Schools that teach programming with a micro:bit need something that moves and handles real objects. They want a small robot car with a gripper, supplied as a kit that pupils aged 11 and up build, take apart and build again. A pupil's program should drive the car to a light object on the classroom floor, pick it up, swing it to one side, tip it out and drive on. The pupil stands behind the car and must see the card's lights and reach its buttons.

Assembly must need only a screwdriver and a small spanner, with no glue or soldering. Teachers will add their own sensors with M3 screws. Children will put the cell in backwards, and this must do no harm. One switch must stop every motor, whatever is plugged in. Use is indoors, on dry, level floors.

| Item | Target or limit |
|---|---|
| Volume | 1,000 kits a year |
| Parts cost, card included | €45 at most |
| Mass | 600 g at most |
| Storage bay, arm folded | 280 long x 180 wide x 240 mm high |
| Load lifted off the floor, ahead or to the side | 20 g |
| Object width | up to 40 mm |
| Pick-up point | at least 50 mm ahead of the car's front edge |
| Swing to each side, and tipping each way | at least 80° |
| Driving speed | at least 0.3 m/s |
| Running time on a charge | 5 h |
| Controller card | 52 x 43 x 1.6 mm, edge contacts at 1.27 mm pitch, 3.3 V |
| Cell | one 18650, 18 x 65 mm, 3.7 V |

## Design

The load is only 20 g, but it hangs far in front of a light car. Two questions decide most of the design: can a cheap servo hold the arm out, and does the car stay on its wheels?

**Cost sets the construction**

At 1,000 kits a year, €45 of parts leaves no room for moulds. The structure comes to 16 different plates. Even at €3,000 a mould, that is €48 a kit in the first year. So everything I make, apart from the circuit board, is laser-cut from one sheet: 3 mm clear acrylic. Polycarbonate would survive drops better, but it chars under the laser. Wheels, standoffs, motors, servos and caster are catalogue parts.

Flat plates become boxes by tabs and slots, with brass M3 standoffs drawing the outer plates together, so pupils need no glue. Slots are 0.2 mm wider than the sheet. That takes up the ±0.15 mm of extruded acrylic but not the ±0.7 mm of cast, so the sheet must be extruded. Tabs are chamfered 0.8 mm. In each box one plate has 2 mm tabs toward the lid instead of 3 mm, so the lid catches one part at a time.

**Two driven wheels and a caster**

Four driven wheels would steady the car, but two more motors with wheels add about 130 g for a 34 g caster saved. That puts a 500 g car at the 600 g limit. Two driven wheels and a tail caster also turn on the spot.

For 0.3 m/s a 65 mm wheel must turn at 0.3 / 0.0325 = 9.2 rad/s, or 88 rpm. A 48:1 plastic gear motor gives 120 rpm on one cell, so 0.41 m/s. Ramping 0.5 kg at 1 m/s² takes 0.5 N plus about 0.15 N of rolling drag. The two motors give 2 x 0.025 / 0.0325 = 1.5 N at half of stall.

Each motor hangs under the chassis between two T-shaped tabs, squeezed by two M3 x 30 screws. The outer tab lies flush with the wheel notch, so its slot is open on that side; the screws hold it against the motor. Their heads clear the wheel by 0.8 mm.

**An arm that one small servo can hold**

The program must swing, lift, tip and grip, which makes four motions. I use four 9 g servos, each good for 0.18 N m stalled and 0.09 N m held. The gripper stands square to a short link: the link leans forward to put the jaws on the floor and back to carry.

At full reach the load sits 120 mm from the shoulder. With estimated masses and centres, the moment is 9.81 x (0.020 x 0.120 + 0.065 x 0.075 + 0.039 x 0.035) = 0.085 N m. That is just inside 0.09. An elbow would keep the gripper level near the floor, but another 30 g stage about 50 mm out adds 0.015 N m and takes the shoulder over. So there is no elbow, and the jaws come down on the work at about 66°.

The shoulder servo lies flat in a turret. Its horn carries the left side plate, and the right one turns on an M3 screw in a second upright plate, so the link is held on both sides. Two 40 mm posts tie the side plates. The wrist servo sits in a cross plate between them, facing forward, and rolls the gripper 90° each way.

The turret stands on the base servo's shaft alone. A slewing bearing would be stiffer, but it costs money and adds mass ahead of the axle. I accept the play of the servo's plastic bushes.

**Jaws that share one servo**

One jaw is screwed to the servo horn and drives the other through teeth of module 2, 16 to the circle, on 32 mm centres. If only the second jaw meets the object, the tooth force at stall is 0.18 / 0.016 = 11 N. On a 3 mm plate that is about 6 MPa, or 12 MPa with the notch at the tooth roots, against about 70 MPa for acrylic.

Each jaw is a stack of three plates on 10 mm spacers, 29 mm tall, so the object can't tilt as it would between single 3 mm edges. At 0.09 N m shared by both jaws, each presses with 0.045 / 0.069 = 0.65 N. Holding 0.2 N between two faces at a friction of 0.3 takes 0.33 N.

On a 40 mm object each face stands about 16° open, which needs friction above 0.29 to keep it from squeezing out. The serrations are there for that, but a hard object gives them no bite: at 0.3, only 2 x 0.65 x (0.3 x cos 16° - sin 16°) = 0.02 N is left to carry 0.2 N along the jaws. So each of the six finger tips wears a rubber sleeve, 16 mm long. The faces then stand about 17° open, and at a friction of 0.6, which I assume for rubber, 2 x 0.65 x (0.6 x cos 17° - sin 17°) = 0.37 N is left. The sleeves weigh 3 g in all. Even these add 9.81 x 0.003 x 0.120 = 0.0035 N m and bring the shoulder to 0.088 of its 0.09, so its hold has to be tested with them on.

The second jaw runs between nylon washers with 0.03 mm of end play. Over a post 4.7 mm wide, this lets its tips rock 0.03 x 79 / 4.7 = 0.5 mm.

**Keeping the tail down**

With the jaws on the floor straight ahead, the load is about 160 mm in front of the axle. The cell, at 46 g, is the best ballast I have. Laid across the driver board, 76 mm behind the axle, it balances 46 x 76 / 160 = 22 g at the jaws. Placed over the axle, it would let the car tip with empty jaws.

So the board, 80 x 64 mm, goes over the tail on four 25 mm posts, which leave the motor leads room to loop beneath. The card stands upright behind the cell, its lights and two main buttons facing the pupil.

Even so, I estimate that on its wheels alone the car would tip at 8 g with the arm low and straight ahead, and at 24 g with the base turned 45°. So a skid hangs under the nose, 68 mm ahead of the axle: a 40 mm nylon post with a brass screw head for a foot. A brass post would take another 2 g from those 8. With 20 g straight ahead the tail lifts until the foot meets the floor. The car then stands on both wheels and the skid, and would tip over the line from the left wheel to the skid only at 505 x 42 / 82 = 260 g.

The foot clears the floor by 4.7 to 5.5 mm, depending on where the caster points, so it passes over floor joints. The jaws sink 160 / 68 times as far, 11 to 13 mm, which the shoulder makes good with 6 to 7° more lift. The tail settles again as the link comes upright.

**Power and leads**

With everything stalled, the servos take 4 x 0.65 A at 5 V. Through a step-up at 90 % that is 3.9 A from the cell; two wheel motors add 1.3 A. Run down to 3.2 V, the cell gives 5.8 A in all. That is only 3% under the 6 A of fuse and switch, so both, and the cell's own rating, have to be proved at that current. A transistor blocks a reversed cell. USB and the screw terminal reach only the charger, ahead of the switch, and a diode keeps the card's own USB from feeding the servos. Fuse, transistor, step-up, charger and diode aren't in the model yet.

The servos are ordered with 350 mm leads. The gripper's lead needs an estimated 344 mm at the worst joint positions, so it has hardly any slack. It must be tried there before the servos are ordered, and lengthened if it pulls.

**Building it**

Caster, board posts, skid, motors and base servo go on the chassis first. Then come turret, link and gripper, each horn being screwed to its plate before it meets its spline. Every driven plate has a 5 mm hole over the horn's centre screw. At the shoulder and the driven jaw that screw is reached from outside; at the base and the wrist a servo lies over it, so the turret or the gripper box must be opened first. The sleeves slide onto the finger tips once each jaw is stacked. Board, leads, wheels, cell and card go on last.

**Check against the brief**

- Load of 20 g: by estimate the car carries it without tipping over, straight ahead on the skid and to the side. Whether the shoulder holds it, at 0.088 of its 0.09 N m, is to be tested.
- Driving: the program must ramp the wheels at 1 m/s² with the link back. With the arm down the car may only creep, empty, at 0.3 m/s², as it has only those 8 g in hand; a hard stop drops the jaws on the floor.
- Object width: the tips open past 50 mm, so 40 mm fits. Bare jaws couldn't hold a hard 20 g object that wide; with the sleeves 0.37 N stands against its 0.2 N by estimate, and the hold is to be tested.
- Pick-up point: met straight ahead, about 77 mm from the nose to the middle of the grip, where the skid lets the car lift 20 g. With the base turned 45° it is only 40 to 50 mm: missed to the side. More reach would overload the shoulder, so the buyer has to say whether the 50 mm holds there too. Until then this stays open, and the program must pick up nearer to straight ahead.
- Swing and tipping: 90° each way as drawn, with the arm raised. But a horn on its 20-tooth spline can sit 9° off centre, which leaves 81° for the 80° asked, so the servos' real travel has to be measured. The grip point lies 27 mm off the roll axis, so the object swings aside as it tips.
- Speed: met by calculation, about 0.4 m/s, or 0.33 with drag and the cell at 3.2 V.
- Running time: to be tested. A 2.6 Ah cell allows a mean of 0.52 A over 5 h.
- Mass: met, about 505 g.
- Storage bay: met, about 240 x 158 x 207 mm with the link leaning back and the caster trailing.
- Card and cell: both fit, in a 52.2 mm slot and an 18.7 mm bay. The card's lights and two main buttons face the rear, and the reset button on its other face is reached over the top: met.
- Hand tools only: met, with a reversible screwdriver for two sizes of cross recess and a double-ended spanner, 4 and 5.5 mm. The motors are ordered with their leads soldered on. The three cable ties are releasable, as plain ones would have to be cut and replaced each time the car is taken apart. How many rebuilds the horns' self-cut threads and the wheels' crushed ribs stand isn't known yet and needs a trial. M3 additions: met, with 54 usable spare holes in the chassis.
- Reversed cell and single switch: the switch is on the board, but the transistor and the step-up have still to be added. All three are to be tested.
- Parts cost: not costed, so the €45 isn't shown; every part has to be priced. Laser-cut sheet, catalogue parts and the missing base bearing serve it.
- Volume: 1,000 a year needs no tooling for the plates.

Four tests hold up the release: the shoulder's hold and the grip of the sleeves, since the car can't do its lifting without them, and the reversed cell and the single switch, since the children's safety hangs on both. Price, running time, the servos' travel, the trial of rebuilds, the proof at 5.8 A and the buyer's answer must be in by then too.

design.py (build123d, millimetres) builds the pieces and their assembly, and ends with product, the parts list, where each made piece names the folder of its shop programs. Its other words: bodies: what moves as one, the first standing still; joins: how the copies of a body hold; joints: a tree, each at 0 in the pose drawn; holds_by: the pair that keeps a setting, or hand, or load; flexible: thin and springy; stops: copies that meet at the end of a range; couples: gears, screws, belts and cables; rolls: how it runs on the floor; cables: drawn only; order: each copy with the way it comes from, and how far; show: about six seconds of the product at work; along: threaded on before the wire is fixed; in_place: wound, tied or threaded where it sits; yearly: how many are made in a year; spec: the ratings, loads, sizes and flows of such a product; drives: what moves each axis; tools: tool points with their payload. Part 1 of 2:

FILE: design.py
"""Micro:bit robot car with a four-servo gripper arm. x to the car's right, y forward, z up."""
import math

from build123d import *


# ---- Sheet, holes and hardware
T = 3  # clear acrylic
TAB, TAB_PLAY, TAB_LEAD_IN = 4, 0.2, 0.8  # the play takes up the sheet's thickness tolerance
LATE_TAB = 2  # one plate of each box has shorter tabs toward the lid, which so has only one part to catch at a time
M3_HOLE, M3_WIDE_HOLE, M2_HOLE = 3.2, 3.4, 2.2
CORNER_R = 1.5
POST_AF, POST_CHAMFER = 4.7, 0.35
M3, M3_CORE, M3_PITCH = 3, 2.5, 0.5
TAP_DEPTH, DRILL_DEPTH, DRILL_POINT = 6.5, 7.5, 118
BOARD_POST, LINK_POST, BOX_POST, SPACER = 25, 40, 16, 10
SPACER_STUD, PIVOT_POST, PIVOT_STUD, STUD_RUN_OUT = 6, 9, 8, 1
NUT_H, M2_NUT_H = 2.4, 1.6
WASHER_D, WASHER_T = 7, 0.5  # nylon, on each side of the idle jaw
SPANNER_WINDOW = (5, 15)  # over each upper motor nut
SHOULDER_PLAY, JAW_PLAY = 0.2, 0.03  # end play, set by each lock nut; the idle jaw's tips can rock 0.5

# ---- 9 g micro servo (SG90): heights from the underside of its ears
SERVO_L, SERVO_W, SERVO_DEEP, SERVO_TOP = 23, 12, 16, 6.9
SERVO_OFF = 5.5  # from the shaft to the middle of the case
EAR_L, EAR_T, EAR_PITCH = 32.2, 2.5, 28
SERVO_NECK, SPLINE_TOP, SPLINE_D, SPLINE_TEETH = 10.8, 13.8, 4.8, 20
SERVO_GEAR_D, SERVO_GEAR_Z, SERVO_GEAR_T = 9.6, 7, 2.5  # output gear
SERVO_LEAD_Z = -12.8
WINDOW = (SERVO_L + 0.3, SERVO_W + 0.3)
LEAD_NOTCH = (1.6, 4.6)  # deep, wide: passes the flat lead where a servo goes in bottom first
SPLINE_LEAD_IN, SEAM = 0.3, 0.3
HORN_TOP, HORN_HUB_Z, HORN_WEB, HORN_T, HORN_PILOT = 15, 11.1, 0.6, 1.5, 1.3
HORN_HOLES = (4.5, 6.5, 8.5, 10.5, 12.5, 14.5)
HORN_NEAR, HORN_FAR = HORN_HOLES[1:3]
HORN_ACCESS = 5  # for the centre screw

# ---- TT gear motor: from its output shaft
MOTOR_W, MOTOR_H, MOTOR_NOSE, MOTOR_BOX, MOTOR_NECK = 18.8, 22.4, 11.2, 26, 36
CAN_D, CAN_FLATS, CAN_START, CAN_END, CAP_END = 20.2, 15.2, 27, 44.5, 49.5
CAP_KEY = (5, 2, 1.2)  # wide, long, deep
SHAFT_D, SHAFT_FLATS, SHAFT_L, FLAT_L = 5.4, 3.7, 37, 8
MOTOR_GEAR_D, MOTOR_GEAR_T = 17, 2.5  # output gear
MOTOR_BOLT_Y, MOTOR_BOLT_PITCH = -20.6, 17.5
MOTOR_X, MOTOR_TAG_PITCH = 37.8, 11.6

# ---- Wheel: depths from its outer face
WHEEL_R, WHEEL_W, TRACK_OUTSIDE = 32.5, 25.6, 158
RIM_R, LIP_T, SEAT_R, SEAT_END, WELL_R, WELL_START = 25.5, 2.2, 24.2, 5, 21.8, 9
SPOKES, SPOKE_FACE, SPOKE_BACK, RIM_WALL = 5, 3.5, 8.5, 1.6
SPOKE_TIP_W, SPOKE_ROOT_R, CUP_R, CAP_R, CAP_FACE = 5.6, 11.2, 9, 4.7, 5.5
HUB_D, HUB_RIB_R, HUB_GRIP = 10.5, 0.5, 0.1  # each rib in the hub is crushed this far by the shaft
HUB_END = TRACK_OUTSIDE / 2 - (MOTOR_X + SHAFT_L / 2 - FLAT_L + 0.3)
HUB_SEAT = TRACK_OUTSIDE / 2 - (MOTOR_X + SHAFT_L / 2)
LUGS, LUG_H, TYRE_WALL, TYRE_CROWN, TYRE_SHOULDER_R = 24, 0.9, 1.9, 0.5, 29.4
TYRE_GRIP = 0.55  # the tyre is stretched onto its seats
BEAD_R = SEAT_R - TYRE_GRIP
DRAFT = 1

# ---- Chassis: from the middle of the axle
UNDER, DECK = MOTOR_H / 2, MOTOR_H / 2 + T
CHASSIS_W, NOSE, NOSE_SIDE, TAIL, TAIL_R = 125, 82.5, 49, -115.5, 16
WAIST_W, NOTCH = 100.4, 38
TAB_STEM, TAB_HEAD, TAB_HEAD_H, TAB_FOOT = 10, 15, 4, -13
TAB_X = (MOTOR_X - (MOTOR_W + T) / 2, MOTOR_X + (MOTOR_W + T) / 2)
BASE_Y = 52
LEAD_SLOT = (0, 2, 4, 24)  # x, y, across, along
ENCODER_X = 22
SPARE_PAIRS = [(55.5, 47.5), (45.5, 62.5), (34.5, 70), (21.5, 75), (7.5, 77), (25, 68), (18.5, 62.5), (28, 54), (28, 47.5),
               (22, 45), (18, 38.5), (45.5, 15.5), (33.5, 18.5), (21.5, 17), (26, 14), (11.5, 0), (43, -55), (44, -109.5), (27, -109.5)]
SPARE_HOLES = [(16, -8), (0, -14), (10.5, -21), (11, -30), (10.5, -36), (-7, -21), (-6.5, -35.5), (-17.5, -39), (17, -42),
               (-55.5, -75.5), (55, -63.5), (-35.5, -88), (36, -100), (-55.5, -100), (55, -89), (0, -107), (18, -72), (-17, -66)]
BIG_HOLES, BIG_HOLE_D = [(-30, -76.5), (1, -67), (29, -66.5)], 12
SKID_AT, SKID_POST, SKID_AF = (25, 68), 40, 5.5  # hangs from a spare hole, clear of the gripper at the shoulder's lowest
WINDOW_PAIRS = [(42.5, 30.5, 4.5, 13.5), (36.5, 46.5, 4, 7.5), (43, 46.5, 4, 7.5), (49.5, 46.5, 4, 7.5), (36.5, 54.5, 4, 4),
                (49.5, 54.5, 4, 4), (18.5, 25.5, 5, 9), (43, -75.5, 4, 9)]
SLOT_PAIRS = [(55, -56, 9), (55, -70, 9), (43.5, -61, 11)]  # x, y, length across the car
CENTRE_WINDOWS = [(0, -33, 3, 14), (-8, -30, 16, 4), (0, -82, 4, 12)]

# ---- Caster: from the middle of its top face
CASTER_Y, CASTER_PLATE, CASTER_HOLES, CASTER_SHEET = -98, (38, 32), (30, 24), 1
CASTER_H, CASTER_TRAIL, CASTER_WHEEL_D, CASTER_WHEEL_W, CASTER_EDGE_R = 40, 14.5, 30, 13, 1.5
CASTER_AXLE_Z, CASTER_AXLE_D, FORK_GAP = CASTER_WHEEL_D / 2 - CASTER_H, 4, 14

# ---- Driver board: from a point on its centre line, BOARD_Y from the axle
BOARD_Y, BOARD_W, BOARD_REAR, BOARD_FRONT, BOARD_T, BOARD_R = -73, 80, -31.5, 32.5, 1.6, 3
BOARD_HOLES = [(x, y) for y in (23, -27.5) for x in (-29.5, 29.5)]
BRICK_HOLES, BRICK_HOLE_D = [(x, y) for y in (24.5, -23.5) for x in (-36, 36)], 4.8
HOLDER_Y, HOLDER, HOLDER_SIDE_H, HOLDER_END_T = -2.7, (78, 20.6, 20.5), 15, 3
HOLDER_SCOOP, CONTACT_T = (40, 3), 0.4  # finger room in each side: long, deep
CELL_D, CELL_L, CELL_Z, CELL_BAY = 18.4, 65, 10.8, 18.7  # 18650 cell; its bay takes the largest of IEC 60086
SOCKET_Y, SOCKET, SOCKET_FLOOR = -19.8, (57, 8.6, 9), 0.6
SOCKET_WAYS, SOCKET_TAILS = 40, (0.5, 9.6, 0.25)  # solder tails: wide, over both rows, thick
CARD_W, CARD_H, CARD_T = 52, 43, 1.6
CARD_LED_PITCH, CARD_BUTTON_X, CARD_BUTTON_Y, CARD_RING_PITCH, CARD_RING_Y = 4, 20.3, 21, 11.2, 7.6
PIN_PITCH, PIN_W, PIN_H, HEADER_H, PLUG_H = 2.54, 0.64, 8.5, 2.5, 14
PORTS = 8
HEADER_ROWS = {"ground": 17.2, "supply": 17.2 - PIN_PITCH, "signal": 17.2 - 2 * PIN_PITCH}
IO_X, SERVO_X, I2C_AT, SENSOR_AT = -23, 18.5, (-10.5, 13.4), (32.6, 15)
SPARE_MOTOR_AT, STEPPER_AT = [(-12, 21.5), (9, 21.5)], [(-36, 14), (36, 14)]
JUMPER_AT = (-29, 9.3)
MOTOR_SOCKET, XH_PITCH, PLUG_CAP = (7.4, 5.75, 7), 2.5, 1.2
XH_ROW = MOTOR_SOCKET[1] / 2 - 2.35  # JST XH: the pins stand 2.35 from the keyed wall, off the body's middle
MOTOR_SOCKET_AT = [(x, BOARD_FRONT - MOTOR_SOCKET[1] / 2) for x in (-30.5, 30.5)]
TERMINAL_AT, SWITCH_AT, USB_AT, BUZZER_AT = (-21.5, 28.5), (-8.5, 29), (6.5, 30), (0, 14)
TERMINAL_PITCH, TERMINAL_H, TERMINAL_SCREW_Z, TERMINAL_HEAD = 3.5, 9, 7, (2.8, 1.4)
SWITCH_TRAVEL, KNOB = 4, (3.5, 3.2, 6)
RESET_AT = (-35.5, -16.5)  # wakes the cell's protection
PIXEL_AT = [(x, -27.5) for x in (-18, -6, 6, 18)]

# ---- Turret: from the base axis, on the underside of its floor
TURRET_W, TURRET_L, TURRET_APEX, BOX_POST_AT = 30.4, 35, 20, 15.5
TURRET_TAB_Y, LINK_X, PIVOT_PLATE_X = 13.5, -4, 10
SERVO_PLATE_X = LINK_X - LINK_POST / 2 + HORN_TOP
SHOULDER_Z = T + BOX_POST / 2
BASE_HORN_ANGLE = 60

# ---- Link: from the shoulder axis
LINK_W, LINK_FOOT, LINK_TOP = 22, -11.5, 56
WRIST_MID, WRIST_PLATE_Y, WRIST_PLATE_H, WRIST_TAB_Z = 38.3, 6, 34.5, 13
LINK_POSTS = [(-3.5, WRIST_MID - 14.4), (-3.5, WRIST_MID + 14.4)]
SHOULDER_HORN_ANGLE = 55

# ---- Gripper box: from the wrist axis, on the rear face of its back plate
BOX_W, BOX_H, BOX_APEX, BOX_TAB_X, BOX_SHELF_Z = 34.6, 33, 19, 12, 12
DECK_END, WRIST_HORN_ANGLE = 32, 30
BOX_MID = T + BOX_POST / 2
GRIP_SERVO_Z = BOX_SHELF_Z - T / 2 - EAR_T

# ---- Jaws: along the neck from the pivot, and outward
MODULE, TEETH, PRESSURE_ANGLE, BACKLASH, TOOTH_TIP_R = 2, 16, 20, 0.3, 17.8
JAW_CENTRES = MODULE * TEETH
NECK_W, FINGER_START, KNEE, JAW_TIP, JAW_TIP_W = 8, 27, 38.5, 79, 5.5
GRIP_FACE, GRIP_START = 0.1 - JAW_CENTRES / 2, 59
SERRATIONS, SERRATION_H = 8, 0.8
FINGER_HOLES = [(30.6, 0), (59, -9.3)]
SLEEVE_START, SLEEVE_WALL, SLEEVE_GRIP = 63, 1, 0.1  # each sleeve is stretched over its finger's tip
JAW_HORN_ANGLE, JAW_SHUT, JAW_SWING = -65, 1, 125  # shut, the sleeves all but meet

# ---- Pose, degrees
YAW, LEAN, ROLL, JAW_OPEN, CASTER_HEADING, WHEEL_TURN = -2, 34, -5, 11, -22, 20


def polar(r, degrees):
    return r * math.cos(math.radians(degrees)), r * math.sin(math.radians(degrees))


def resting_pitch():
    """The caster reaches less far down than the drive wheels, so the car stands a little tail down."""
    ahead, aside = polar(CASTER_TRAIL, CASTER_HEADING)
    pitch = 0
    for _ in range(8):
        camber = math.sin(pitch) * abs(aside) / CASTER_TRAIL
        low = CASTER_WHEEL_D / 2 + (CASTER_WHEEL_W / 2 - CASTER_EDGE_R) * camber
        pitch = math.asin((WHEEL_R + (UNDER + CASTER_AXLE_Z) * math.cos(pitch) - low) / -(CASTER_Y + ahead))
    return math.degrees(pitch)


UP = (Align.CENTER, Align.CENTER, Align.MIN)
DOWN = (Align.CENTER, Align.CENTER, Align.MAX)


# ======== Laser-cut acrylic: each lies in XY, from z = 0 to T
def servo_cutout(lead_notch=False):
    """Window and ear holes of an SG90, about the middle of its case. The notch for the lead is at +X, and opens into that ear's hole."""
    with BuildSketch() as cutout:
        Rectangle(*WINDOW)
        with PolarLocations(EAR_PITCH / 2, 2):
            Circle(M2_HOLE / 2)
        if lead_notch:
            with Locations((WINDOW[0] / 2, 0)):
                RectangleRounded(2 * LEAD_NOTCH[0], LEAD_NOTCH[1], 0.6)
            Rectangle(EAR_PITCH / 2, M2_HOLE, align=(Align.MIN, Align.CENTER))
    return cutout.sketch


def horn_holes(radius, angle):
    with BuildSketch() as holes:
        Circle(HORN_ACCESS / 2)
        with PolarLocations(radius, 2, angle):
            Circle(M2_HOLE / 2)
    return holes.sketch


def tabbed_outline(width, height, tabs_at, lid_tab=T):
    """A plate that stands between two others, with two chamfered tabs toward each; the lid comes from +Y."""
    with BuildSketch() as outline:
        Rectangle(width, height)
        with Locations((0, (lid_tab - T) / 2)), GridLocations(2 * tabs_at, 0, 2, 1):
            Rectangle(TAB, T + height + lid_tab)
        rows = outline.vertices().group_by(Axis.Y)
        chamfer(rows[0] + rows[-1], TAB_LEAD_IN)
    return outline.sketch


def make_chassis():
    half, waist = CHASSIS_W / 2, WAIST_W / 2
    with BuildPart() as chassis:
        with BuildSketch() as plan:
            with BuildLine():
                Polyline((half, NOSE_SIDE), (half, NOTCH), (waist, NOTCH), (waist, -NOTCH), (half, -NOTCH), (half, TAIL),
                         (-half, TAIL), (-half, -NOTCH), (-waist, -NOTCH), (-waist, NOTCH), (-half, NOTCH), (-half, NOSE_SIDE))
                ThreePointArc((-half, NOSE_SIDE), (0, NOSE), (half, NOSE_SIDE))
            make_face()
            fillet(plan.vertices().group_by(Axis.Y)[0], TAIL_R)
            fillet([v for v in plan.vertices() if abs(abs(v.X) - waist) < 0.01], 3)
            fillet([v for v in plan.vertices() if abs(v.Y - NOSE_SIDE) < 0.01], 8)
            fillet([v for v in plan.vertices() if abs(abs(v.X) - half) < 0.01 and abs(abs(v.Y) - NOTCH) < 0.01], 1)
        extrude(amount=T)
        with BuildSketch():
            for side in (-1, 1):
                with Locations(*[(side * x, MOTOR_BOLT_Y) for x in TAB_X]):
                    Rectangle(T + TAB_PLAY, TAB_STEM + TAB_PLAY)
                with Locations((side * (TAB_X[0] - (T + TAB_PLAY + SPANNER_WINDOW[0]) / 2), MOTOR_BOLT_Y)):
                    Rectangle(*SPANNER_WINDOW)
                with Locations((side * ENCODER_X, 0)):  # cross for an optional encoder disc and its fork
                    Rectangle(5.5, 19)
                    Rectangle(14, 6.5)
                for x, y, across, along in WINDOW_PAIRS:
                    with Locations((side * x, y)):
                        Rectangle(across, along)
                for x, y, length in SLOT_PAIRS:
                    with Locations((side * x, y)):
                        SlotOverall(length, M3_HOLE + 0.3)
                with Locations(*[(side * x, y) for x, y in SPARE_PAIRS]):
                    Circle(M3_HOLE / 2)
            for x, y, across, along in (*CENTRE_WINDOWS, LEAD_SLOT):
                with Locations((x, y)):
                    Rectangle(across, along)
            with Locations(*SPARE_HOLES, *[(x, BOARD_Y + y) for x, y in BOARD_HOLES]):
                Circle(M3_HOLE / 2)
            with Locations(*BIG_HOLES):
                Circle(BIG_HOLE_D / 2)
            with Locations((0, CASTER_Y)), GridLocations(*CASTER_HOLES, 2, 2):
                Circle(M3_HOLE / 2)
        extrude(amount=T, mode=Mode.SUBTRACT)
        extrude(Pos(0, BASE_Y) * servo_cutout(lead_notch=True), amount=T, mode=Mode.SUBTRACT)
    return chassis.part


def make_motor_tab():
    with BuildPart() as tab:
        with BuildSketch() as outline:
            with Locations((0, TAB_FOOT)):
                Rectangle(TAB_STEM, DECK - TAB_FOOT, align=(Align.CENTER, Align.MIN))
            with Locations((0, DECK)):
                Rectangle(TAB_HEAD, TAB_HEAD_H, align=(Align.CENTER, Align.MIN))
            rows = outline.vertices().group_by(Axis.Y)
            fillet(rows[0] + rows[-1], CORNER_R)
            with GridLocations(0, MOTOR_BOLT_PITCH, 1, 2):
                Circle(M3_WIDE_HOLE / 2, mode=Mode.SUBTRACT)
        extrude(amount=T)
    return tab.part


def turret_outline():
    """Floor and roof: slots for the two upright plates, holes for the two posts."""
    x, y = TURRET_W / 2, TURRET_L / 2
    with BuildSketch() as outline:
        Polygon((x, -y), (x, y), (0, TURRET_APEX), (-x, y), (-x, -y), (0, -TURRET_APEX), align=None)
        fillet(outline.vertices(), CORNER_R)
        with Locations((SERVO_PLATE_X + T / 2, 0), (PIVOT_PLATE_X + T / 2, 0)), GridLocations(0, 2 * TURRET_TAB_Y, 1, 2):
            Rectangle(T + TAB_PLAY, TAB + TAB_PLAY, mode=Mode.SUBTRACT)
        with GridLocations(0, 2 * BOX_POST_AT, 1, 2):
            Circle(M3_HOLE / 2, mode=Mode.SUBTRACT)
    return outline.sketch


def make_turret_floor():
    with BuildPart() as floor:
        extrude(turret_outline(), amount=T)
        extrude(horn_holes(HORN_NEAR, BASE_HORN_ANGLE), amount=T, mode=Mode.SUBTRACT)
    return floor.part


def make_turret_roof():
    with BuildPart() as roof:
        extrude(turret_outline(), amount=T)
    return roof.part


def make_shoulder_servo_plate():
    with BuildPart() as plate:
        extrude(tabbed_outline(TURRET_L, BOX_POST, TURRET_TAB_Y), amount=T)
        extrude(servo_cutout(lead_notch=True), amount=T, mode=Mode.SUBTRACT)
    return plate.part


def make_shoulder_pivot_plate():
    with BuildPart() as plate:
        extrude(tabbed_outline(TURRET_L, BOX_POST, TURRET_TAB_Y, LATE_TAB), amount=T)
        with GridLocations(2 * SERVO_OFF, 0, 2, 1):  # two holes, so that it fits either way round
            Hole(M3_HOLE / 2)
    return plate.part


def side_plate_outline():
    with BuildSketch() as outline:
        with Locations((0, LINK_FOOT)):
            Rectangle(LINK_W, LINK_TOP - LINK_FOOT, align=(Align.CENTER, Align.MIN))
        fillet(outline.vertices(), CORNER_R)
        with Locations((WRIST_PLATE_Y + T / 2, WRIST_MID)), GridLocations(0, 2 * WRIST_TAB_Z, 1, 2):
            Rectangle(T + TAB_PLAY, TAB + TAB_PLAY, mode=Mode.SUBTRACT)
        with Locations(*LINK_POSTS):
            Circle(M3_HOLE / 2, mode=Mode.SUBTRACT)
    return outline.sketch


def make_horn_side_plate():
    with BuildPart() as plate:
        extrude(side_plate_outline(), amount=T)
        extrude(horn_holes(HORN_FAR, SHOULDER_HORN_ANGLE), amount=T, mode=Mode.SUBTRACT)
    return plate.part


def make_pivot_side_plate():
    with BuildPart() as plate:
        extrude(side_plate_outline(), amount=T)
        Hole(M3_HOLE / 2)
    return plate.part


def make_wrist_plate():
    with BuildPart() as plate:
        extrude(tabbed_outline(WRIST_PLATE_H, LINK_POST, WRIST_TAB_Z, LATE_TAB), amount=T)
        extrude(servo_cutout(), amount=T, mode=Mode.SUBTRACT)
    return plate.part


def box_wall_outline():
    """Back and front of the gripper box: slots for deck and bottom, holes for the two posts."""
    x, y = BOX_W / 2, BOX_H / 2
    with BuildSketch() as outline:
        Polygon((x, -y), (BOX_APEX, 0), (x, y), (-x, y), (-BOX_APEX, 0), (-x, -y), align=None)
        fillet(outline.vertices(), CORNER_R)
        with GridLocations(2 * BOX_TAB_X, 2 * BOX_SHELF_Z, 2, 2):
            Rectangle(TAB + TAB_PLAY, T + TAB_PLAY, mode=Mode.SUBTRACT)
        with GridLocations(2 * BOX_POST_AT, 0, 2, 1):
            Circle(M3_HOLE / 2, mode=Mode.SUBTRACT)
    return outline.sketch


def make_gripper_back():
    with BuildPart() as plate:
        extrude(box_wall_outline(), amount=T)
        extrude(horn_holes(HORN_FAR, WRIST_HORN_ANGLE), amount=T, mode=Mode.SUBTRACT)
    return plate.part


def make_gripper_front():
    with BuildPart() as plate:
        extrude(box_wall_outline(), amount=T)
    return plate.part


def make_gripper_deck():
    with BuildPart() as deck:
        extrude(tabbed_outline(BOX_W, BOX_POST, BOX_TAB_X), amount=T)
        with BuildSketch() as wing:
            Rectangle(DECK_END, BOX_POST, align=(Align.MIN, Align.CENTER))
            fillet(wing.vertices().group_by(Axis.X)[-1], CORNER_R)
        extrude(amount=T)
        extrude(servo_cutout(), amount=T, mode=Mode.SUBTRACT)
        with Locations((JAW_CENTRES - SERVO_OFF, 0)):
            Hole(M3_HOLE / 2)
    return deck.part


def make_gripper_bottom():
    with BuildPart() as plate:
        extrude(tabbed_outline(BOX_W, BOX_POST, BOX_TAB_X, LATE_TAB), amount=T)
        with GridLocations(EAR_PITCH, 0, 2, 1):
            Hole(M2_HOLE / 2)
    return plate.part


def finger_outline(start):
    """A finger along X from start; its serrated face looks to -Y."""
    half, pitch = NECK_W / 2, (JAW_TIP - GRIP_START) / SERRATIONS
    teeth = [(GRIP_START + k * pitch / 2, GRIP_FACE + SERRATION_H * (k % 2)) for k in range(2 * SERRATIONS + 1)]
    with BuildSketch() as outline:
        with BuildLine():
            Polyline(*teeth, (JAW_TIP, GRIP_FACE + JAW_TIP_W), (KNEE, half), (start, half), (start, -half), (KNEE - 3, -half))
            TangentArc((KNEE - 3, -half), teeth[0], tangent=(1, 0))
        make_face()
        fillet([v for v in outline.vertices() if abs(v.X - KNEE) < 0.01], 12)
        fillet([v for v in outline.vertices() if abs(v.X - start) < 0.01 or v.X > JAW_TIP - 0.01 and v.Y > GRIP_FACE + 1], 1)
        with Locations(*FINGER_HOLES):
            Circle(M3_HOLE / 2, mode=Mode.SUBTRACT)
    return outline.sketch


def gear_outline(angles):
    """The jaw's wheel, with an involute tooth at each angle."""
    pitch_r = JAW_CENTRES / 2
    root_r, base_r = pitch_r - 1.25 * MODULE, pitch_r * math.cos(math.radians(PRESSURE_ANGLE))
    involute = lambda r: math.degrees(math.tan(a := math.acos(base_r / r)) - a)
    half = lambda r: 90 / TEETH - math.degrees(BACKLASH / 4 / pitch_r) + involute(pitch_r) - involute(r)
    radii = (base_r, pitch_r + 0.2, TOOTH_TIP_R - 0.4)
    with BuildSketch() as wheel:
        Circle(root_r)
        for angle in angles:
            flanks = [[polar(r, angle + side * half(r)) for r in radii] for side in (-1, 1)]
            roots = [polar(root_r - 0.5, angle + side * half(base_r)) for side in (-1, 1)]
            with BuildLine():
                Polyline(flanks[1][0], roots[1], roots[0], flanks[0][0])
                ThreePointArc(*flanks[0])
                ThreePointArc(flanks[0][-1], polar(TOOTH_TIP_R, angle), flanks[1][-1])
                ThreePointArc(*flanks[1][::-1])
            make_face()
    return wheel.sketch


def make_driven_jaw():
    with BuildPart() as jaw:
        extrude(gear_outline([k * 360 / TEETH for k in range(1, TEETH)]), amount=T)
        extrude(finger_outline(0), amount=T)
        Box(14.2, NECK_W + 2, T, align=(Align.MIN, Align.CENTER, Align.MIN))  # web between the neck and the first teeth
        extrude(horn_holes(HORN_NEAR, JAW_HORN_ANGLE), amount=T, mode=Mode.SUBTRACT)
    return jaw.part


def make_idle_jaw():
    with BuildPart() as jaw:
        extrude(gear_outline([(k + 0.5) * 360 / TEETH for k in range(1, TEETH - 1)]), amount=T)
        extrude(finger_outline(0), amount=T)
        Hole(M3_HOLE / 2)
    return jaw.part


def make_finger():
    with BuildPart() as finger:
        extrude(finger_outline(FINGER_START), amount=T)
    return finger.part


# ======== Bought: brass standoffs, along Z from z = 0
def brass_post(length, stud=0, flats=POST_AF):
    """Hexagon bar tapped M3 in its foot; its head is tapped too, or ends in an M3 stud."""
    corner = flats / math.sqrt(3)
    point = M3_CORE / 2 / math.tan(math.radians(DRILL_POINT / 2))
    with BuildPart() as post:
        with BuildSketch():
            RegularPolygon(flats / 2, 6, major_radius=False)
        extrude(amount=length)
        with BuildSketch(Plane.XZ):
            for z, inward in ((0, 1), (length, -1)):
                with BuildLine():
                    Polyline((corner - POST_CHAMFER, z), (corner + 1, z), (corner + 1, z + inward * (1 + POST_CHAMFER)), close=True)
                make_face()
        revolve(axis=Axis.Z, mode=Mode.SUBTRACT)
        for end in [Plane.XY] + [Plane((0, 0, length), z_dir=(0, 0, -1))] * (not stud):
            with Locations(end):
                Cylinder(M3 / 2, TAP_DEPTH, align=UP, mode=Mode.SUBTRACT)
                Cylinder(M3_CORE / 2, DRILL_DEPTH, align=UP, mode=Mode.SUBTRACT)
            with Locations(end.offset(DRILL_DEPTH)):
                Cone(M3_CORE / 2, 0, point, align=UP, mode=Mode.SUBTRACT)
        if stud:
            with Locations((0, 0, length)):
                Cylinder(M3 / 2, stud, align=UP)
            chamfer(post.edges().sort_by(Axis.Z)[-1], POST_CHAMFER)
    return post.part


def make_board_post():
    return brass_post(BOARD_POST)


def make_link_post():
    return brass_post(LINK_POST)


def make_box_post():
    return brass_post(BOX_POST)


def make_finger_spacer():
    return brass_post(SPACER, SPACER_STUD)


def make_pivot_post():
    return brass_post(PIVOT_POST, PIVOT_STUD)


def make_skid_post():
    """Of the same form, but in nylon: a brass one would weigh down the nose."""
    return brass_post(SKID_POST, flats=SKID_AF)


# ======== Bought: rubber sleeve, in the frame of its finger
def make_finger_sleeve():
    """Open at both ends; it bridges the serrations."""
    edge = lambda x: GRIP_FACE + JAW_TIP_W + (JAW_TIP - x) * (NECK_W / 2 - GRIP_FACE - JAW_TIP_W) / (JAW_TIP - KNEE)
    with BuildPart() as sleeve:
        for wall, z, mode in ((SLEEVE_WALL, -SLEEVE_WALL, Mode.ADD), (0, SLEEVE_GRIP, Mode.SUBTRACT)):
            with BuildSketch(Plane.XY.offset(z)):
                Polygon((SLEEVE_START, GRIP_FACE - wall), (JAW_TIP, GRIP_FACE - wall),
                        (JAW_TIP, edge(JAW_TIP) + wall), (SLEEVE_START, edge(SLEEVE_START) + wall), align=None)
            extrude(amount=T - 2 * z, mode=mode)
    return sleeve.part


# ======== Bought: wheel for the TT motor. Axis Z, outer face at z = 0, the motor toward -Z
def hub_bore():
    """For the TT motor's shaft, 5.4 mm with two flats 3.7 mm apart; a crush rib stands on each of the four faces."""
    rib = HUB_RIB_R - HUB_GRIP
    with BuildSketch() as section:
        Circle(SHAFT_D / 2)
        Rectangle(SHAFT_FLATS, SHAFT_D, mode=Mode.INTERSECT)
        with Locations(*PolarLocations(SHAFT_FLATS / 2 + rib, 2), *PolarLocations(SHAFT_D / 2 + rib, 2, 90)):
            Circle(HUB_RIB_R, mode=Mode.SUBTRACT)
    return section.sketch


def make_rim():
    lean = math.tan(math.radians(DRAFT))
    mouth, bore, well = RIM_R - 1.5, SEAT_R - RIM_WALL, WELL_R - RIM_WALL
    cup_back = SPOKE_BACK + RIM_WALL
    with BuildPart() as rim:
        # Five-pointed star, cored out from behind
        with BuildSketch(Plane.XY.offset(-SPOKE_BACK)) as star:
            tip = math.degrees(math.asin(SPOKE_TIP_W / 2 / (bore + 0.6)))
            Polygon(*[polar(r, k * 360 / SPOKES + a) for k in range(SPOKES)
                      for r, a in ((bore + 0.6, -tip), (bore + 0.6, tip), (SPOKE_ROOT_R, 180 / SPOKES))], align=None)
            fillet([v for v in star.vertices() if math.hypot(v.X, v.Y) < SPOKE_ROOT_R + 0.1], 3)
        extrude(amount=SPOKE_BACK - SPOKE_FACE, taper=DRAFT)
        with BuildSketch(Plane.XZ):
            Polygon((WELL_R - 0.8, -SPOKE_BACK), (RIM_R, -SPOKE_BACK), (RIM_R, 0), (SEAT_R - 0.8, 0), (SEAT_R - 0.8, 0.5 - SEAT_END), align=None)
        revolve(axis=Axis.Z, mode=Mode.SUBTRACT)
        with BuildSketch(Plane.XY.offset(-SPOKE_BACK)):
            with PolarLocations(15.3, SPOKES):
                Trapezoid(6.6, 7.4, 78, rotation=-90)
        extrude(amount=SPOKE_BACK - SPOKE_FACE - RIM_WALL, taper=DRAFT, mode=Mode.SUBTRACT)
        Cylinder(CUP_R + 0.5, 2 * WHEEL_W, mode=Mode.SUBTRACT)
        with BuildSketch(Plane.XZ):
            # Barrel: two lips, two bead seats and the well between them
            Polygon((mouth, 0), (mouth - lean, -1), (bore + 0.1, -1), (bore, 0.5 - SEAT_END), (well, -SPOKE_BACK),
                    (well + 0.2, WELL_START - 0.5 - WHEEL_W), (bore, SEAT_END - 0.5 - WHEEL_W), (bore + 0.1, 1 - WHEEL_W), (mouth, -WHEEL_W),
                    (RIM_R, -WHEEL_W), (RIM_R, LIP_T - 0.1 - WHEEL_W), (SEAT_R, LIP_T - WHEEL_W), (SEAT_R, SEAT_END - WHEEL_W),
                    (WELL_R, WELL_START - WHEEL_W), (WELL_R, -WELL_START), (SEAT_R, -SEAT_END), (SEAT_R, -LIP_T), (RIM_R, 0.1 - LIP_T), (RIM_R, 0), align=None)
            # Centre cup, cap and hub
            Polygon((0, -CAP_FACE), (0, -HUB_END), (HUB_D / 2 - (HUB_END - cup_back) * lean, -HUB_END), (HUB_D / 2, -cup_back),
                    (CUP_R + 1.2, -cup_back), (CUP_R + 1.4, -SPOKE_BACK), (CUP_R + 1.4, -SPOKE_FACE), (CUP_R, -SPOKE_FACE),
                    (CUP_R - 0.5, -SPOKE_BACK), (CAP_R, -SPOKE_BACK), (CAP_R - 0.1, -CAP_FACE - 0.5), (CAP_R - 0.6, -CAP_FACE), align=None)
        revolve(axis=Axis.Z)
        with Locations((0, 0, -SPOKE_BACK)), PolarLocations(6.6, SPOKES, 180 / SPOKES):  # dummy wheel nuts
            Cone(1.4, 1.2, 2, align=UP)
        # Seat for the shaft, with a lead-in and a shoulder; the hub is cored beyond it
        extrude(Plane.XY.offset(-HUB_END) * hub_bore(), amount=HUB_END - HUB_SEAT, mode=Mode.SUBTRACT)
        with Locations((0, 0, -HUB_END)):
            Cone(SHAFT_D / 2 + 0.4, SHAFT_FLATS / 2 - 0.2, 0.8, align=UP, mode=Mode.SUBTRACT)
        with Locations((0, 0, -HUB_SEAT)):
            Cone(1.75, 1.5, HUB_SEAT - CAP_FACE - 2, align=UP, mode=Mode.SUBTRACT)
    return rim.part


def tread_section(crown_r):
    """Half section of the tyre's band, out to crown_r."""
    with BuildSketch(Plane.XZ) as band:
        with BuildLine():
            shoulder = crown_r - TYRE_CROWN
            Polyline((TYRE_SHOULDER_R, 0), (WELL_R, 0), (WELL_R, -WHEEL_W), (TYRE_SHOULDER_R, -WHEEL_W))
            RadiusArc((TYRE_SHOULDER_R, 0), (shoulder, -2.8), 3.2)
            Polyline((shoulder, -2.8), (crown_r, -5.6), (crown_r, 5.6 - WHEEL_W), (shoulder, 2.8 - WHEEL_W))
            RadiusArc((shoulder, 2.8 - WHEEL_W), (TYRE_SHOULDER_R, -WHEEL_W), 3.2)
        make_face()
    return band.sketch


def tyre_hollow():
    """Section of the room inside the tyre: the rebates for the rim's lips, the beads, and the air between them."""
    inside = WHEEL_R - LUG_H - TYRE_WALL
    half = [(0, 0), (RIM_R - TYRE_GRIP, 0), (RIM_R - TYRE_GRIP, 0.1 - LIP_T), (BEAD_R, -LIP_T), (BEAD_R, -LIP_T - 2), (RIM_R + 0.8, -LIP_T - 2),
            (RIM_R + 2.2, -LIP_T - 0.3), (inside - 0.9, -LIP_T - 0.5), (inside - 0.3, -LIP_T - 2), (inside, -WHEEL_W / 2)]
    with BuildSketch(Plane.XZ) as room:
        Polygon(*[(r, -WHEEL_W - z) for r, z in half], *half[-2::-1], align=None)
    return room.sketch


def make_tyre():
    with BuildPart() as lugs:
        with BuildSketch(Plane((WHEEL_R - 4, 0, -WHEEL_W / 2), x_dir=(0, 1, 0), z_dir=(1, 0, 0))):
            for side in (-1, 1):  # one pitch: a chevron of two blocks, and a block on each shoulder
                with BuildLine():
                    Polyline((4, side * 0.7), (-0.8, side * 0.7), (-4, side * 6.4), (0.8, side * 6.4), close=True)
                make_face()
                with Locations((1.5, side * 10.2)):
                    Rectangle(5.2, 4.4)
        extrude(amount=5)
        revolve(tread_section(WHEEL_R), axis=Axis.Z, mode=Mode.INTERSECT)
    with BuildPart() as tyre:
        revolve(tread_section(WHEEL_R - LUG_H), axis=Axis.Z)
        with PolarLocations(0, LUGS):
            add(lugs.part)
        revolve(tyre_hollow(), axis=Axis.Z, mode=Mode.SUBTRACT)
    return tyre.part


# ======== Driver board, bare: underside at z = 0
def make_driver_board():
    with BuildPart() as board:
        with BuildSketch():
            with Locations((0, (BOARD_FRONT + BOARD_REAR) / 2)):
                RectangleRounded(BOARD_W, BOARD_FRONT - BOARD_REAR, BOARD_R)
        extrude(amount=BOARD_T)
        with Locations(*BOARD_HOLES):
            Hole(M3_HOLE / 2)
        with Locations(*BRICK_HOLES):  # for Technic pins, on an 8 mm grid
            Hole(BRICK_HOLE_D / 2)
    return board.part


# ======== Bought: servo. Shaft along Z, ears on z = 0, the case toward +X
def spline_section():
    with BuildSketch() as section:
        Polygon(*[polar(SPLINE_D / 2 - 0.25 * (k % 2), k * 180 / SPLINE_TEETH) for k in range(2 * SPLINE_TEETH)], align=None)
    return section.sketch


def make_servo_case():
    with BuildPart() as case:
        with BuildSketch(Plane.XY.offset(-SERVO_DEEP)), Locations((SERVO_OFF, 0)):
            RectangleRounded(SERVO_L, SERVO_W, 0.8)
        extrude(amount=SERVO_DEEP + SERVO_TOP)
        with BuildSketch(Plane.XY.offset(4 - SERVO_DEEP), Plane.XY.offset(-1.5)), Locations((SERVO_OFF, 0)):  # seams of the two covers
            Rectangle(SERVO_L + 1, SERVO_W + 1)
            RectangleRounded(SERVO_L - 0.4, SERVO_W - 0.4, 0.6, mode=Mode.SUBTRACT)
        extrude(amount=SEAM, mode=Mode.SUBTRACT)
        with BuildSketch(), Locations((SERVO_OFF, 0)):
            RectangleRounded(EAR_L, SERVO_W, 0.8)
            with GridLocations(EAR_PITCH, 0, 2, 1):
                Circle(M2_HOLE / 2, mode=Mode.SUBTRACT)
            with GridLocations(EAR_L - 1, 0, 2, 1):
                Rectangle(2.4, 1, mode=Mode.SUBTRACT)
        extrude(amount=EAR_T)
        with BuildSketch(Plane.XY.offset(SERVO_TOP)):
            Circle(SERVO_W / 2 - 0.1)
            with Locations((6, 0)):
                Circle(2.8)
        extrude(amount=SERVO_NECK - SERVO_TOP)
        with Locations((SERVO_OFF, 0, -SERVO_DEEP)), GridLocations(SERVO_L - 3.6, SERVO_W - 3.6, 2, 2):  # case screws
            Cylinder(1.1, 0.8, align=UP, mode=Mode.SUBTRACT)
        with Locations((0, 0, SERVO_GEAR_Z - 0.1)):
            Cylinder(SERVO_GEAR_D / 2 + 0.2, SERVO_GEAR_T + 0.2, align=UP, mode=Mode.SUBTRACT)
        with Locations((0, 0, 2)):
            Cylinder(SPLINE_D / 2 + 0.04, SERVO_NECK, align=UP, mode=Mode.SUBTRACT)
    return case.part


def make_servo_output():
    with BuildPart() as output:
        with Locations((0, 0, 2.1)):
            Cylinder(SPLINE_D / 2, HORN_HUB_Z - 2.1, align=UP)
        with Locations((0, 0, SERVO_GEAR_Z)):
            Cylinder(SERVO_GEAR_D / 2, SERVO_GEAR_T, align=UP)
        extrude(Plane.XY.offset(HORN_HUB_Z) * spline_section(), amount=SPLINE_TOP - HORN_HUB_Z)
        with BuildSketch(Plane.XZ):  # lead-in
            Polygon((SPLINE_D / 2 - SPLINE_LEAD_IN, SPLINE_TOP), (SPLINE_D / 2 + 1, SPLINE_TOP - SPLINE_LEAD_IN - 1), (SPLINE_D / 2 + 1, SPLINE_TOP), align=None)
        revolve(axis=Axis.Z, mode=Mode.SUBTRACT)
        with Locations((0, 0, SPLINE_TOP)):
            Hole(0.75, 6)
    return output.part


def make_horn():
    with BuildPart() as horn:
        with BuildSketch(Plane.XY.offset(HORN_TOP - HORN_T)):
            reach = HORN_HOLES[-1]
            Polygon((reach, -2), (reach, 2), (0, 3), (-reach, 2), (-reach, -2), (0, -3), align=None)
            with GridLocations(2 * reach, 0, 2, 1):
                Circle(2)
            with Locations(*[(side * r, 0) for r in HORN_HOLES for side in (-1, 1)]):
                Circle(HORN_PILOT / 2, mode=Mode.SUBTRACT)
        extrude(amount=HORN_T)
        with Locations((0, 0, HORN_HUB_Z)):
            Cylinder(3.5, HORN_TOP - HORN_HUB_Z, align=UP)
        extrude(Plane.XY.offset(HORN_HUB_Z) * spline_section(), amount=SPLINE_TOP - HORN_HUB_Z, mode=Mode.SUBTRACT)
        with Locations((0, 0, HORN_HUB_Z)):  # lead-in
            Cone(SPLINE_D / 2 + SPLINE_LEAD_IN, SPLINE_D / 2 - SPLINE_LEAD_IN, 2 * SPLINE_LEAD_IN, align=UP, mode=Mode.SUBTRACT)
        with Locations((0, 0, HORN_TOP)):
            CounterBoreHole(M2_HOLE / 2, 2.3, HORN_TOP - SPLINE_TOP - HORN_WEB)
    return horn.part


# ======== Bought: gear motor. Shaft along X, the can toward -Y
def can_section(diameter, flats, y):
    with BuildSketch(Plane.XZ.offset(y)) as section:
        Circle(diameter / 2)
        Rectangle(flats, diameter, mode=Mode.INTERSECT)
    return section.sketch


def make_gearbox():
    with BuildPart() as box:
        with BuildSketch(Plane.YZ) as side:
            with Locations((MOTOR_NOSE, 0)):
                Rectangle(MOTOR_NOSE + MOTOR_BOX, MOTOR_H, align=(Align.MAX, Align.CENTER))
            fillet(side.vertices().group_by(Axis.X)[-1], 4)
        extrude(amount=MOTOR_W / 2, both=True)
        with BuildSketch(Plane.YZ):  # seam of the two halves
            add(side.sketch_local)
            add(offset(side.sketch_local, -SEAM, mode=Mode.PRIVATE), mode=Mode.SUBTRACT)
        extrude(amount=SEAM / 2, both=True, mode=Mode.SUBTRACT)
        extrude(can_section(MOTOR_H, MOTOR_W - 1.4, MOTOR_BOX), amount=MOTOR_NECK - MOTOR_BOX)
        extrude(can_section(CAN_D, CAN_FLATS, CAN_START), amount=MOTOR_NECK, mode=Mode.SUBTRACT)
        with Locations((0, MOTOR_NOSE + 2.5, 0)):  # nose lug
            Box(2.6, 5, 5)
        with Locations((0, 3 - MOTOR_NECK, 0)), GridLocations(MOTOR_W, 0, 2, 1):  # hooks for the strap
            Box(2.6, 2, 4)
        with BuildSketch(Plane.YZ):
            Circle(SHAFT_D / 2 + 0.05)
            with Locations((MOTOR_NOSE + 2.7, 0)):
                Circle(1.3)
            with Locations((MOTOR_BOLT_Y, 0)), GridLocations(0, MOTOR_BOLT_PITCH, 1, 2):
                Circle(M3_HOLE / 2)
        extrude(amount=MOTOR_W, both=True, mode=Mode.SUBTRACT)
        Cylinder(MOTOR_GEAR_D / 2 + 0.3, MOTOR_GEAR_T + 0.2, rotation=(0, 90, 0), mode=Mode.SUBTRACT)
    return box.part


def make_motor_can():
    with BuildPart() as can:
        extrude(can_section(CAN_D, CAN_FLATS, CAN_START), amount=CAN_END - CAN_START)
        with Locations((0, -CAN_END, 0)), Locations((0, 0, CAN_D / 2), (0, 0, -CAN_D / 2)):  # notches that key the cap
            Box(CAP_KEY[0], 2 * CAP_KEY[1], 2 * CAP_KEY[2], mode=Mode.SUBTRACT)
    return can.part


def make_motor_cap():
    with BuildPart() as cap:
        extrude(can_section(CAN_D, CAN_FLATS, CAN_END), amount=CAP_END - CAN_END)
        fillet(cap.faces().sort_by(Axis.Y)[0].edges(), 1)
        with BuildSketch(Plane.XZ.offset(CAP_END)):
            Circle(4.5)
        extrude(amount=1.8)
        with BuildSketch(Plane.XZ.offset(CAN_END)):  # keys
            Circle(CAN_D / 2)
            Rectangle(CAP_KEY[0], CAN_D, mode=Mode.INTERSECT)
            Rectangle(CAN_D, CAN_D - 2 * CAP_KEY[2], mode=Mode.SUBTRACT)
        extrude(amount=-CAP_KEY[1])
    return cap.part


def make_motor_strap():
    with BuildPart() as strap:
        with BuildSketch():
            with Locations((0, 6 - MOTOR_NECK)):
                Rectangle(MOTOR_W + 1, CAP_END + 9 - MOTOR_NECK, align=(Align.CENTER, Align.MAX))
                Rectangle(MOTOR_W - 1.4, CAP_END + 7.8 - MOTOR_NECK, align=(Align.CENTER, Align.MAX), mode=Mode.SUBTRACT)
        extrude(amount=5, both=True)
        with Locations((0, 3 - MOTOR_NECK, 0)):
            Box(MOTOR_W + 3, 2, 4, mode=Mode.SUBTRACT)
    return strap.part


def make_motor_shaft():
    """Along Z."""
    with BuildPart() as shaft:
        Cylinder(SHAFT_D / 2, SHAFT_L)
        with GridLocations(SHAFT_FLATS + 2, 0, 2, 1), Locations((0, 0, (SHAFT_L - FLAT_L) / 2), (0, 0, (FLAT_L - SHAFT_L) / 2)):
            Box(2, SHAFT_D, FLAT_L, mode=Mode.SUBTRACT)
        Cylinder(MOTOR_GEAR_D / 2, MOTOR_GEAR_T)
    return shaft.part


# ======== Bought: swivel caster. Top face at z = 0, the wheel toward +Y
def make_caster_plate():
    with BuildPart() as plate:
        with BuildSketch():
            RectangleRounded(*CASTER_PLATE, 4)
            with GridLocations(*CASTER_HOLES, 2, 2):
                Circle(1.8, mode=Mode.SUBTRACT)
        extrude(amount=-CASTER_SHEET)
        Cylinder(11, 4, mode=Mode.SUBTRACT)
        with BuildSketch(Plane.XZ):  # dished upper race, king rivet and lower race
            Polygon((0, -0.8), (0, -10.2), (8.5, -10.2), (8.5, -8.1), (3, -8.1), (3, -4.4), (10, -4.4), (13, -CASTER_SHEET), (13, 0), (11, 0),
                    (8.5, -2.8), (5, -2.8), (4.2, -1.2), align=None)
        revolve(axis=Axis.Z)
    return plate.part


def make_caster_fork():
    outside = FORK_GAP + 2 * CASTER_SHEET
    with BuildPart() as fork:
        with BuildSketch(Plane.YZ):  # legs
            Polygon((-5.5, -8), (-5.5, -13), (-1, -19), (CASTER_TRAIL - 2.9, CASTER_AXLE_Z - 3.4), (CASTER_TRAIL + 4.3, CASTER_AXLE_Z + 1.2), (5.5, -8), align=None)
            with Locations((CASTER_TRAIL, CASTER_AXLE_Z)):
                Circle(4.5)
        extrude(amount=13, both=True)
        with BuildSketch(Plane.XZ):  # they close in from the crown to the wheel
            for side in (-1, 1):
                with BuildLine():
                    Polyline(*[(side * x, z) for x, z in ((11, -8), (11, -13.5), (outside / 2, -21), (outside / 2, -CASTER_H),
                                                          (FORK_GAP / 2, -CASTER_H), (FORK_GAP / 2, -20.8), (10, -13.3), (10, -8))], close=True)
                make_face()
        extrude(amount=CASTER_H, both=True, mode=Mode.INTERSECT)
        with BuildSketch(Plane.XZ):  # crown, between the two races
            Polygon((3.05, -4.5), (3.05, -8), (10.6, -8), (10.6, -10), (12.4, -10), (12.4, -7.8), (11, -6.8), (11.8, -5.6), (10.8, -4.5), align=None)
        revolve(axis=Axis.Z)
        with Locations(Location((0, CASTER_TRAIL, CASTER_AXLE_Z), (0, 90, 0))):  # riveted axle
            Cylinder(CASTER_AXLE_D / 2, outside)
            with Locations(Plane.XY.offset(outside / 2), Plane.YX.offset(outside / 2)):
                Cone(3.6, 2.2, 1.4, align=UP)
    return fork.part


def make_caster_wheel():
    with BuildPart() as wheel:
        Cylinder(CASTER_WHEEL_D / 2, CASTER_WHEEL_W)
        fillet(wheel.edges().filter_by(GeomType.CIRCLE), CASTER_EDGE_R)
        with Locations(Plane.XY.offset(CASTER_WHEEL_W / 2), Plane.YX.offset(CASTER_WHEEL_W / 2)):
            Cone(10, 11, 2.5, align=DOWN, mode=Mode.SUBTRACT)
        with BuildSketch():  # parting line
            Circle(CASTER_WHEEL_D / 2 + 1)
            Circle(CASTER_WHEEL_D / 2 - SEAM / 2, mode=Mode.SUBTRACT)
        extrude(amount=SEAM / 2, both=True, mode=Mode.SUBTRACT)
        Cylinder(4.5, FORK_GAP - 0.3)
        Hole(CASTER_AXLE_D / 2 + 0.08)
    return wheel.part


# ======== Bought: parts on the driver board, each standing on z = 0
def make_cell_holder():
    length, width, height = HOLDER
    with BuildPart() as holder:
        Box(length, width, height, align=UP)
        with BuildSketch(Plane.XZ):  # the sides sweep down from the end walls, and dip again for the fingers
            with Locations((0, HOLDER_SIDE_H)):
                RectangleRounded(length - 2 * HOLDER_END_T, height, 3, align=(Align.CENTER, Align.MIN))
            with Locations((0, HOLDER_SIDE_H - HOLDER_SCOOP[1])):
                RectangleRounded(HOLDER_SCOOP[0], height, HOLDER_SCOOP[1], align=(Align.CENTER, Align.MIN))
        extrude(amount=width, both=True, mode=Mode.SUBTRACT)
        with BuildSketch(Plane.YZ):  # the sides curl over the cell's widest line
            with Locations((0, CELL_Z + (CELL_BAY - CELL_D) / 2)):
                Circle(CELL_BAY / 2)
                Rectangle(CELL_D - 0.9, height, align=(Align.CENTER, Align.MIN))
        extrude(amount=length / 2 - HOLDER_END_T, both=True, mode=Mode.SUBTRACT)
        with GridLocations(length, 0, 2, 1):  # channel and latch hole for each contact
            Box(1, 7, height, align=UP, mode=Mode.SUBTRACT)
        with BuildSketch(Plane.YZ), Locations((0, height - 4.5)):
            Circle(1)
        extrude(amount=length, both=True, mode=Mode.SUBTRACT)
    return holder.part

def make_cell_contact():
    """Leaf on the holder's +X end wall; it bears on the cell's pole."""
    wall, pole = HOLDER[0] / 2 - HOLDER_END_T, CELL_L / 2 - 0.2
    with BuildPart() as contact:
        with BuildSketch(Plane.XZ):
            with BuildLine():
                Polyline((wall, CELL_Z - 8.3), (wall, 19), (wall - 1.4, 19), (pole, CELL_Z + 1), (pole, CELL_Z - 1), (pole + 1, CELL_Z - 3.5),
                         (pole + 1 + CONTACT_T, CELL_Z - 3.4), (pole + CONTACT_T, CELL_Z - 0.9), (pole + CONTACT_T, CELL_Z + 0.9), (wall - 1.1, 19 - CONTACT_T),
                         (wall - CONTACT_T, 19 - CONTACT_T), (wall - CONTACT_T, CELL_Z - 8.3), close=True)
            make_face()
        extrude(amount=3, both=True)
    return contact.part


def make_cell():
    with BuildPart() as cell:
        Cylinder(CELL_D / 2, CELL_L - 1.2, align=UP)
        chamfer(cell.edges().filter_by(GeomType.CIRCLE), 0.4)
        with Locations((0, 0, CELL_L - 5)):  # bead under the crimped cap
            Torus(CELL_D / 2 + 0.4, 0.7, mode=Mode.SUBTRACT)
        Cylinder(3.3, CELL_L, align=UP)
    return cell.part


def make_socket_contacts():
    width, across, thickness = SOCKET_TAILS
    with BuildPart() as contacts:
        with BuildSketch():
            with GridLocations(PIN_PITCH / 2, 0, SOCKET_WAYS, 1):
                Rectangle(width, across)
            Rectangle((SOCKET_WAYS - 1) * PIN_PITCH / 2, SOCKET[1] - 1)
        extrude(amount=thickness)
    return contacts.part


def make_card_socket():
    """2 x 40 contacts at 1.27 mm for a 1.6 mm card."""
    with BuildPart() as socket:
        Box(*SOCKET, align=UP)
        with Locations((0, 0, SOCKET_FLOOR)):
            Box(CARD_W + 0.2, CARD_T - 0.02, SOCKET[2], align=UP, mode=Mode.SUBTRACT)
        chamfer([e for e in socket.edges().group_by(Axis.Z)[-1] if abs(e.center().Y) < CARD_T and abs(e.center().X) < CARD_W / 2 + 1], 0.5)
        with GridLocations(SOCKET[0] + 4.5, 0, 2, 1):  # end keys
            Box(4.5, 3.4, SOCKET[2] - 1, align=UP)
        add(make_socket_contacts(), mode=Mode.SUBTRACT)
    return socket.part


def pin_grid(columns):
    return GridLocations(PIN_PITCH, 0, columns, 1)


def make_header_strip(columns):
    with BuildPart() as strip:
        with BuildSketch():
            with pin_grid(columns):
                Rectangle(PIN_PITCH, PIN_PITCH - 0.7)
                Rectangle(PIN_PITCH - 0.7, PIN_PITCH - 0.04)
                Rectangle(PIN_W - 0.02, PIN_W - 0.02, mode=Mode.SUBTRACT)
        extrude(amount=HEADER_H)
        Box((columns - 1) * PIN_PITCH, PIN_W, 0.4, align=UP, mode=Mode.SUBTRACT)
    return strip.part


def make_header_pins(columns):
    with BuildPart() as pins:
        with pin_grid(columns):
            Box(PIN_W, PIN_W, PIN_H, align=UP)
        Box((columns - 1) * PIN_PITCH, PIN_W, 0.4, align=UP)
    return pins.part


def make_servo_plug():
    """Three sockets at 2.54 mm, along X."""
    with BuildPart() as plug:
        Box(3 * PIN_PITCH, PIN_PITCH - 0.06, PLUG_H, align=UP)
        with pin_grid(3):
            Box(PIN_W - 0.02, PIN_W - 0.02, PIN_H - HEADER_H + 0.5, align=UP, mode=Mode.SUBTRACT)
        with Locations((0, 0, PLUG_H)), pin_grid(3):
            Box(1.6, 1.6, 1.5, align=DOWN, mode=Mode.SUBTRACT)
    return plug.part


def make_jumper():
    with BuildPart() as jumper:
        Box(2 * PIN_PITCH, PIN_PITCH - 0.14, PIN_H - HEADER_H, align=UP)
        with pin_grid(2):
            Box(PIN_W - 0.02, PIN_W - 0.02, PIN_H, align=UP, mode=Mode.SUBTRACT)
    return jumper.part


def make_motor_socket():
    """JST XH, two pins."""
    width, depth, height = MOTOR_SOCKET
    with BuildPart() as socket:
        Box(width, depth, height, align=UP)
        with Locations((0, 0, 2)):
            Box(width - 1.6, depth - 1.6, height, align=UP, mode=Mode.SUBTRACT)
        with Locations((0, depth / 2, 3)), GridLocations(3.6, 0, 2, 1):  # keyways
            Box(1, 2, height, align=UP, mode=Mode.SUBTRACT)
    return socket.part


def make_motor_plug():
    width, depth, height = MOTOR_SOCKET
    with BuildPart() as plug:
        with Locations((0, 0, 2)):
            Box(width - 1.58, depth - 1.58, height - 2, align=UP)
        with Locations((0, 0, height)):
            Box(width - 0.2, depth - 1.4, PLUG_CAP, align=UP)
        with Locations((0, depth / 2 - 0.6, 3.2)), GridLocations(3.6, 0, 2, 1):  # keys
            Box(0.8, 1, height - 3, align=UP)
        with Locations((0, XH_ROW, height + PLUG_CAP)), GridLocations(XH_PITCH, 0, 2, 1):
            Box(1.8, 2.4, 1.5, align=DOWN, mode=Mode.SUBTRACT)
    return plug.part


def make_terminal():
    with BuildPart() as terminal:
        with BuildSketch(Plane.YZ):
            Polygon((-3.2, 0), (3.2, 0), (3.2, 5.5), (2.2, TERMINAL_H), (-2.2, TERMINAL_H), (-3.2, 5.5), align=None)
        extrude(amount=3.7, both=True)
        with Locations((0, 0, TERMINAL_SCREW_Z)), GridLocations(TERMINAL_PITCH, 0, 2, 1):  # a lip keeps each clamp in
            Cylinder(TERMINAL_HEAD[0] / 2, TERMINAL_HEAD[1], align=UP, mode=Mode.SUBTRACT)
            Cylinder(TERMINAL_HEAD[0] / 2 - 0.2, TERMINAL_H, align=UP, mode=Mode.SUBTRACT)
        with Locations((0, 3.2, 2.8)), GridLocations(TERMINAL_PITCH, 0, 2, 1):
            Box(2.4, 6, 2.8, mode=Mode.SUBTRACT)
    return terminal.part


def make_terminal_clamp():
    """The slotted head of a pole's clamp; the rest lies inside the terminal."""
    with BuildPart() as clamp:
        Cylinder(TERMINAL_HEAD[0] / 2, TERMINAL_HEAD[1], align=UP)
        with Locations((0, 0, TERMINAL_HEAD[1])):
            Box(3, 0.5, 0.6, align=DOWN, mode=Mode.SUBTRACT)
    return clamp.part


def make_switch_body():
    with BuildPart() as body:
        Box(12.6, 6, 5.5, align=UP)
        with Locations((0, 0, 5.5)):
            Box(KNOB[0] + SWITCH_TRAVEL, KNOB[1] + 0.1, 2, align=DOWN, mode=Mode.SUBTRACT)
        with Locations((0, 0, 3.45)):  # room for the knob's foot
            Box(KNOB[0] + SWITCH_TRAVEL, KNOB[1] + 1.3, 1.1, align=UP, mode=Mode.SUBTRACT)
    return body.part


def make_switch_knob():
    with BuildPart() as knob:
        with Locations((SWITCH_TRAVEL / 2, 0, 3.5)):
            Box(*KNOB, align=UP)
            Box(KNOB[0], KNOB[1] + 1.2, 1, align=UP)
    return knob.part


def make_usb_socket():
    """Micro-B; its mouth looks to +Y."""
    with BuildPart() as socket:
        with BuildSketch(Plane.XZ):
            Polygon((-2.9, 0), (2.9, 0), (3.75, 1), (3.75, 2.5), (-3.75, 2.5), (-3.75, 1), align=None)
        extrude(amount=2.6, both=True)
        with BuildSketch(Plane.XZ.offset(-2.6)):
            Polygon((-2.75, 0.3), (2.75, 0.3), (3.45, 1.1), (3.45, 2.2), (-3.45, 2.2), (-3.45, 1.1), align=None)
            with Locations((0, 1.6)):
                Rectangle(5, 0.6, mode=Mode.SUBTRACT)
        extrude(amount=3.5, mode=Mode.SUBTRACT)
        with Locations((0, 0.8, 2.5)), GridLocations(4.4, 0, 2, 1):  # windows for the plug's latches
            Box(0.8, 1.4, 0.4, align=DOWN, mode=Mode.SUBTRACT)
    return socket.part


def make_buzzer():
    with BuildPart() as buzzer:
        with BuildSketch() as plan:
            Rectangle(8.5, 8.5)
            chamfer(plan.vertices(), 1)
        extrude(amount=4)
        with Locations((0, 0, 4)):
            Hole(0.8, 1.5)
    return buzzer.part


def make_pixel():
    with BuildPart() as pixel:
        Box(5, 5, 1.6, align=UP)
        with Locations((0, 0, 1.6)):
            Cone(1.7, 2, 0.4, align=DOWN, mode=Mode.SUBTRACT)
    return pixel.part


# ======== Bought: controller card. Contact edge on y = 0, the LED face toward +Z
def make_card():
    with BuildPart() as card:
        with BuildSketch() as plan:
            Rectangle(CARD_W, CARD_H, align=(Align.CENTER, Align.MIN))
            fillet(plan.vertices(), 2.5)
            with Locations((0, CARD_RING_Y)), GridLocations(CARD_RING_PITCH, 0, 5, 1):
                Circle(2.8, mode=Mode.SUBTRACT)
        extrude(amount=CARD_T / 2, both=True)
        with BuildSketch(Plane.XY.offset(-CARD_T / 2)):  # processor, interface chip, compass, accelerometer
            for x, y, size in ((15, 31, 6), (-15, 28.5, 5), (21.5, 18, 2), (21.5, 13.5, 2)):
                with Locations((x, y)):
                    Rectangle(size, size)
        extrude(amount=-0.9)
    return card.part


def make_card_ring():
    with BuildPart() as ring:
        Cylinder(2.8, CARD_T - 0.04)
        Hole(2)
    return ring.part


def make_card_led():
    with BuildPart() as led:
        Box(0.9, 1.8, 0.7, align=UP)
    return led.part


def make_card_button():
    with BuildPart() as button:
        Box(6, 6, 3, align=UP)
        with GridLocations(4.4, 6, 2, 2):  # legs
            Box(0.8, 2, 0.9, align=UP)
        with Locations((0, 0, 3)):
            Hole(1.75, 1)
        with Locations((0, 0, 2)):  # room for the cap's flange
            Cylinder(2.3, 0.4, align=UP, mode=Mode.SUBTRACT)
    return button.part


def make_card_button_cap():
    with BuildPart() as cap:
        with Locations((0, 0, 2)):
            Cylinder(1.75, 2.2, align=UP)
            Cylinder(2.3, 0.4, align=UP)
        with Locations((0, 0, 3)):
            Box(4.8, 4.8, 0.2, align=UP)
            with GridLocations(4.2, 4.2, 2, 2):
                Cylinder(0.55, 0.5, align=UP)
    return cap.part
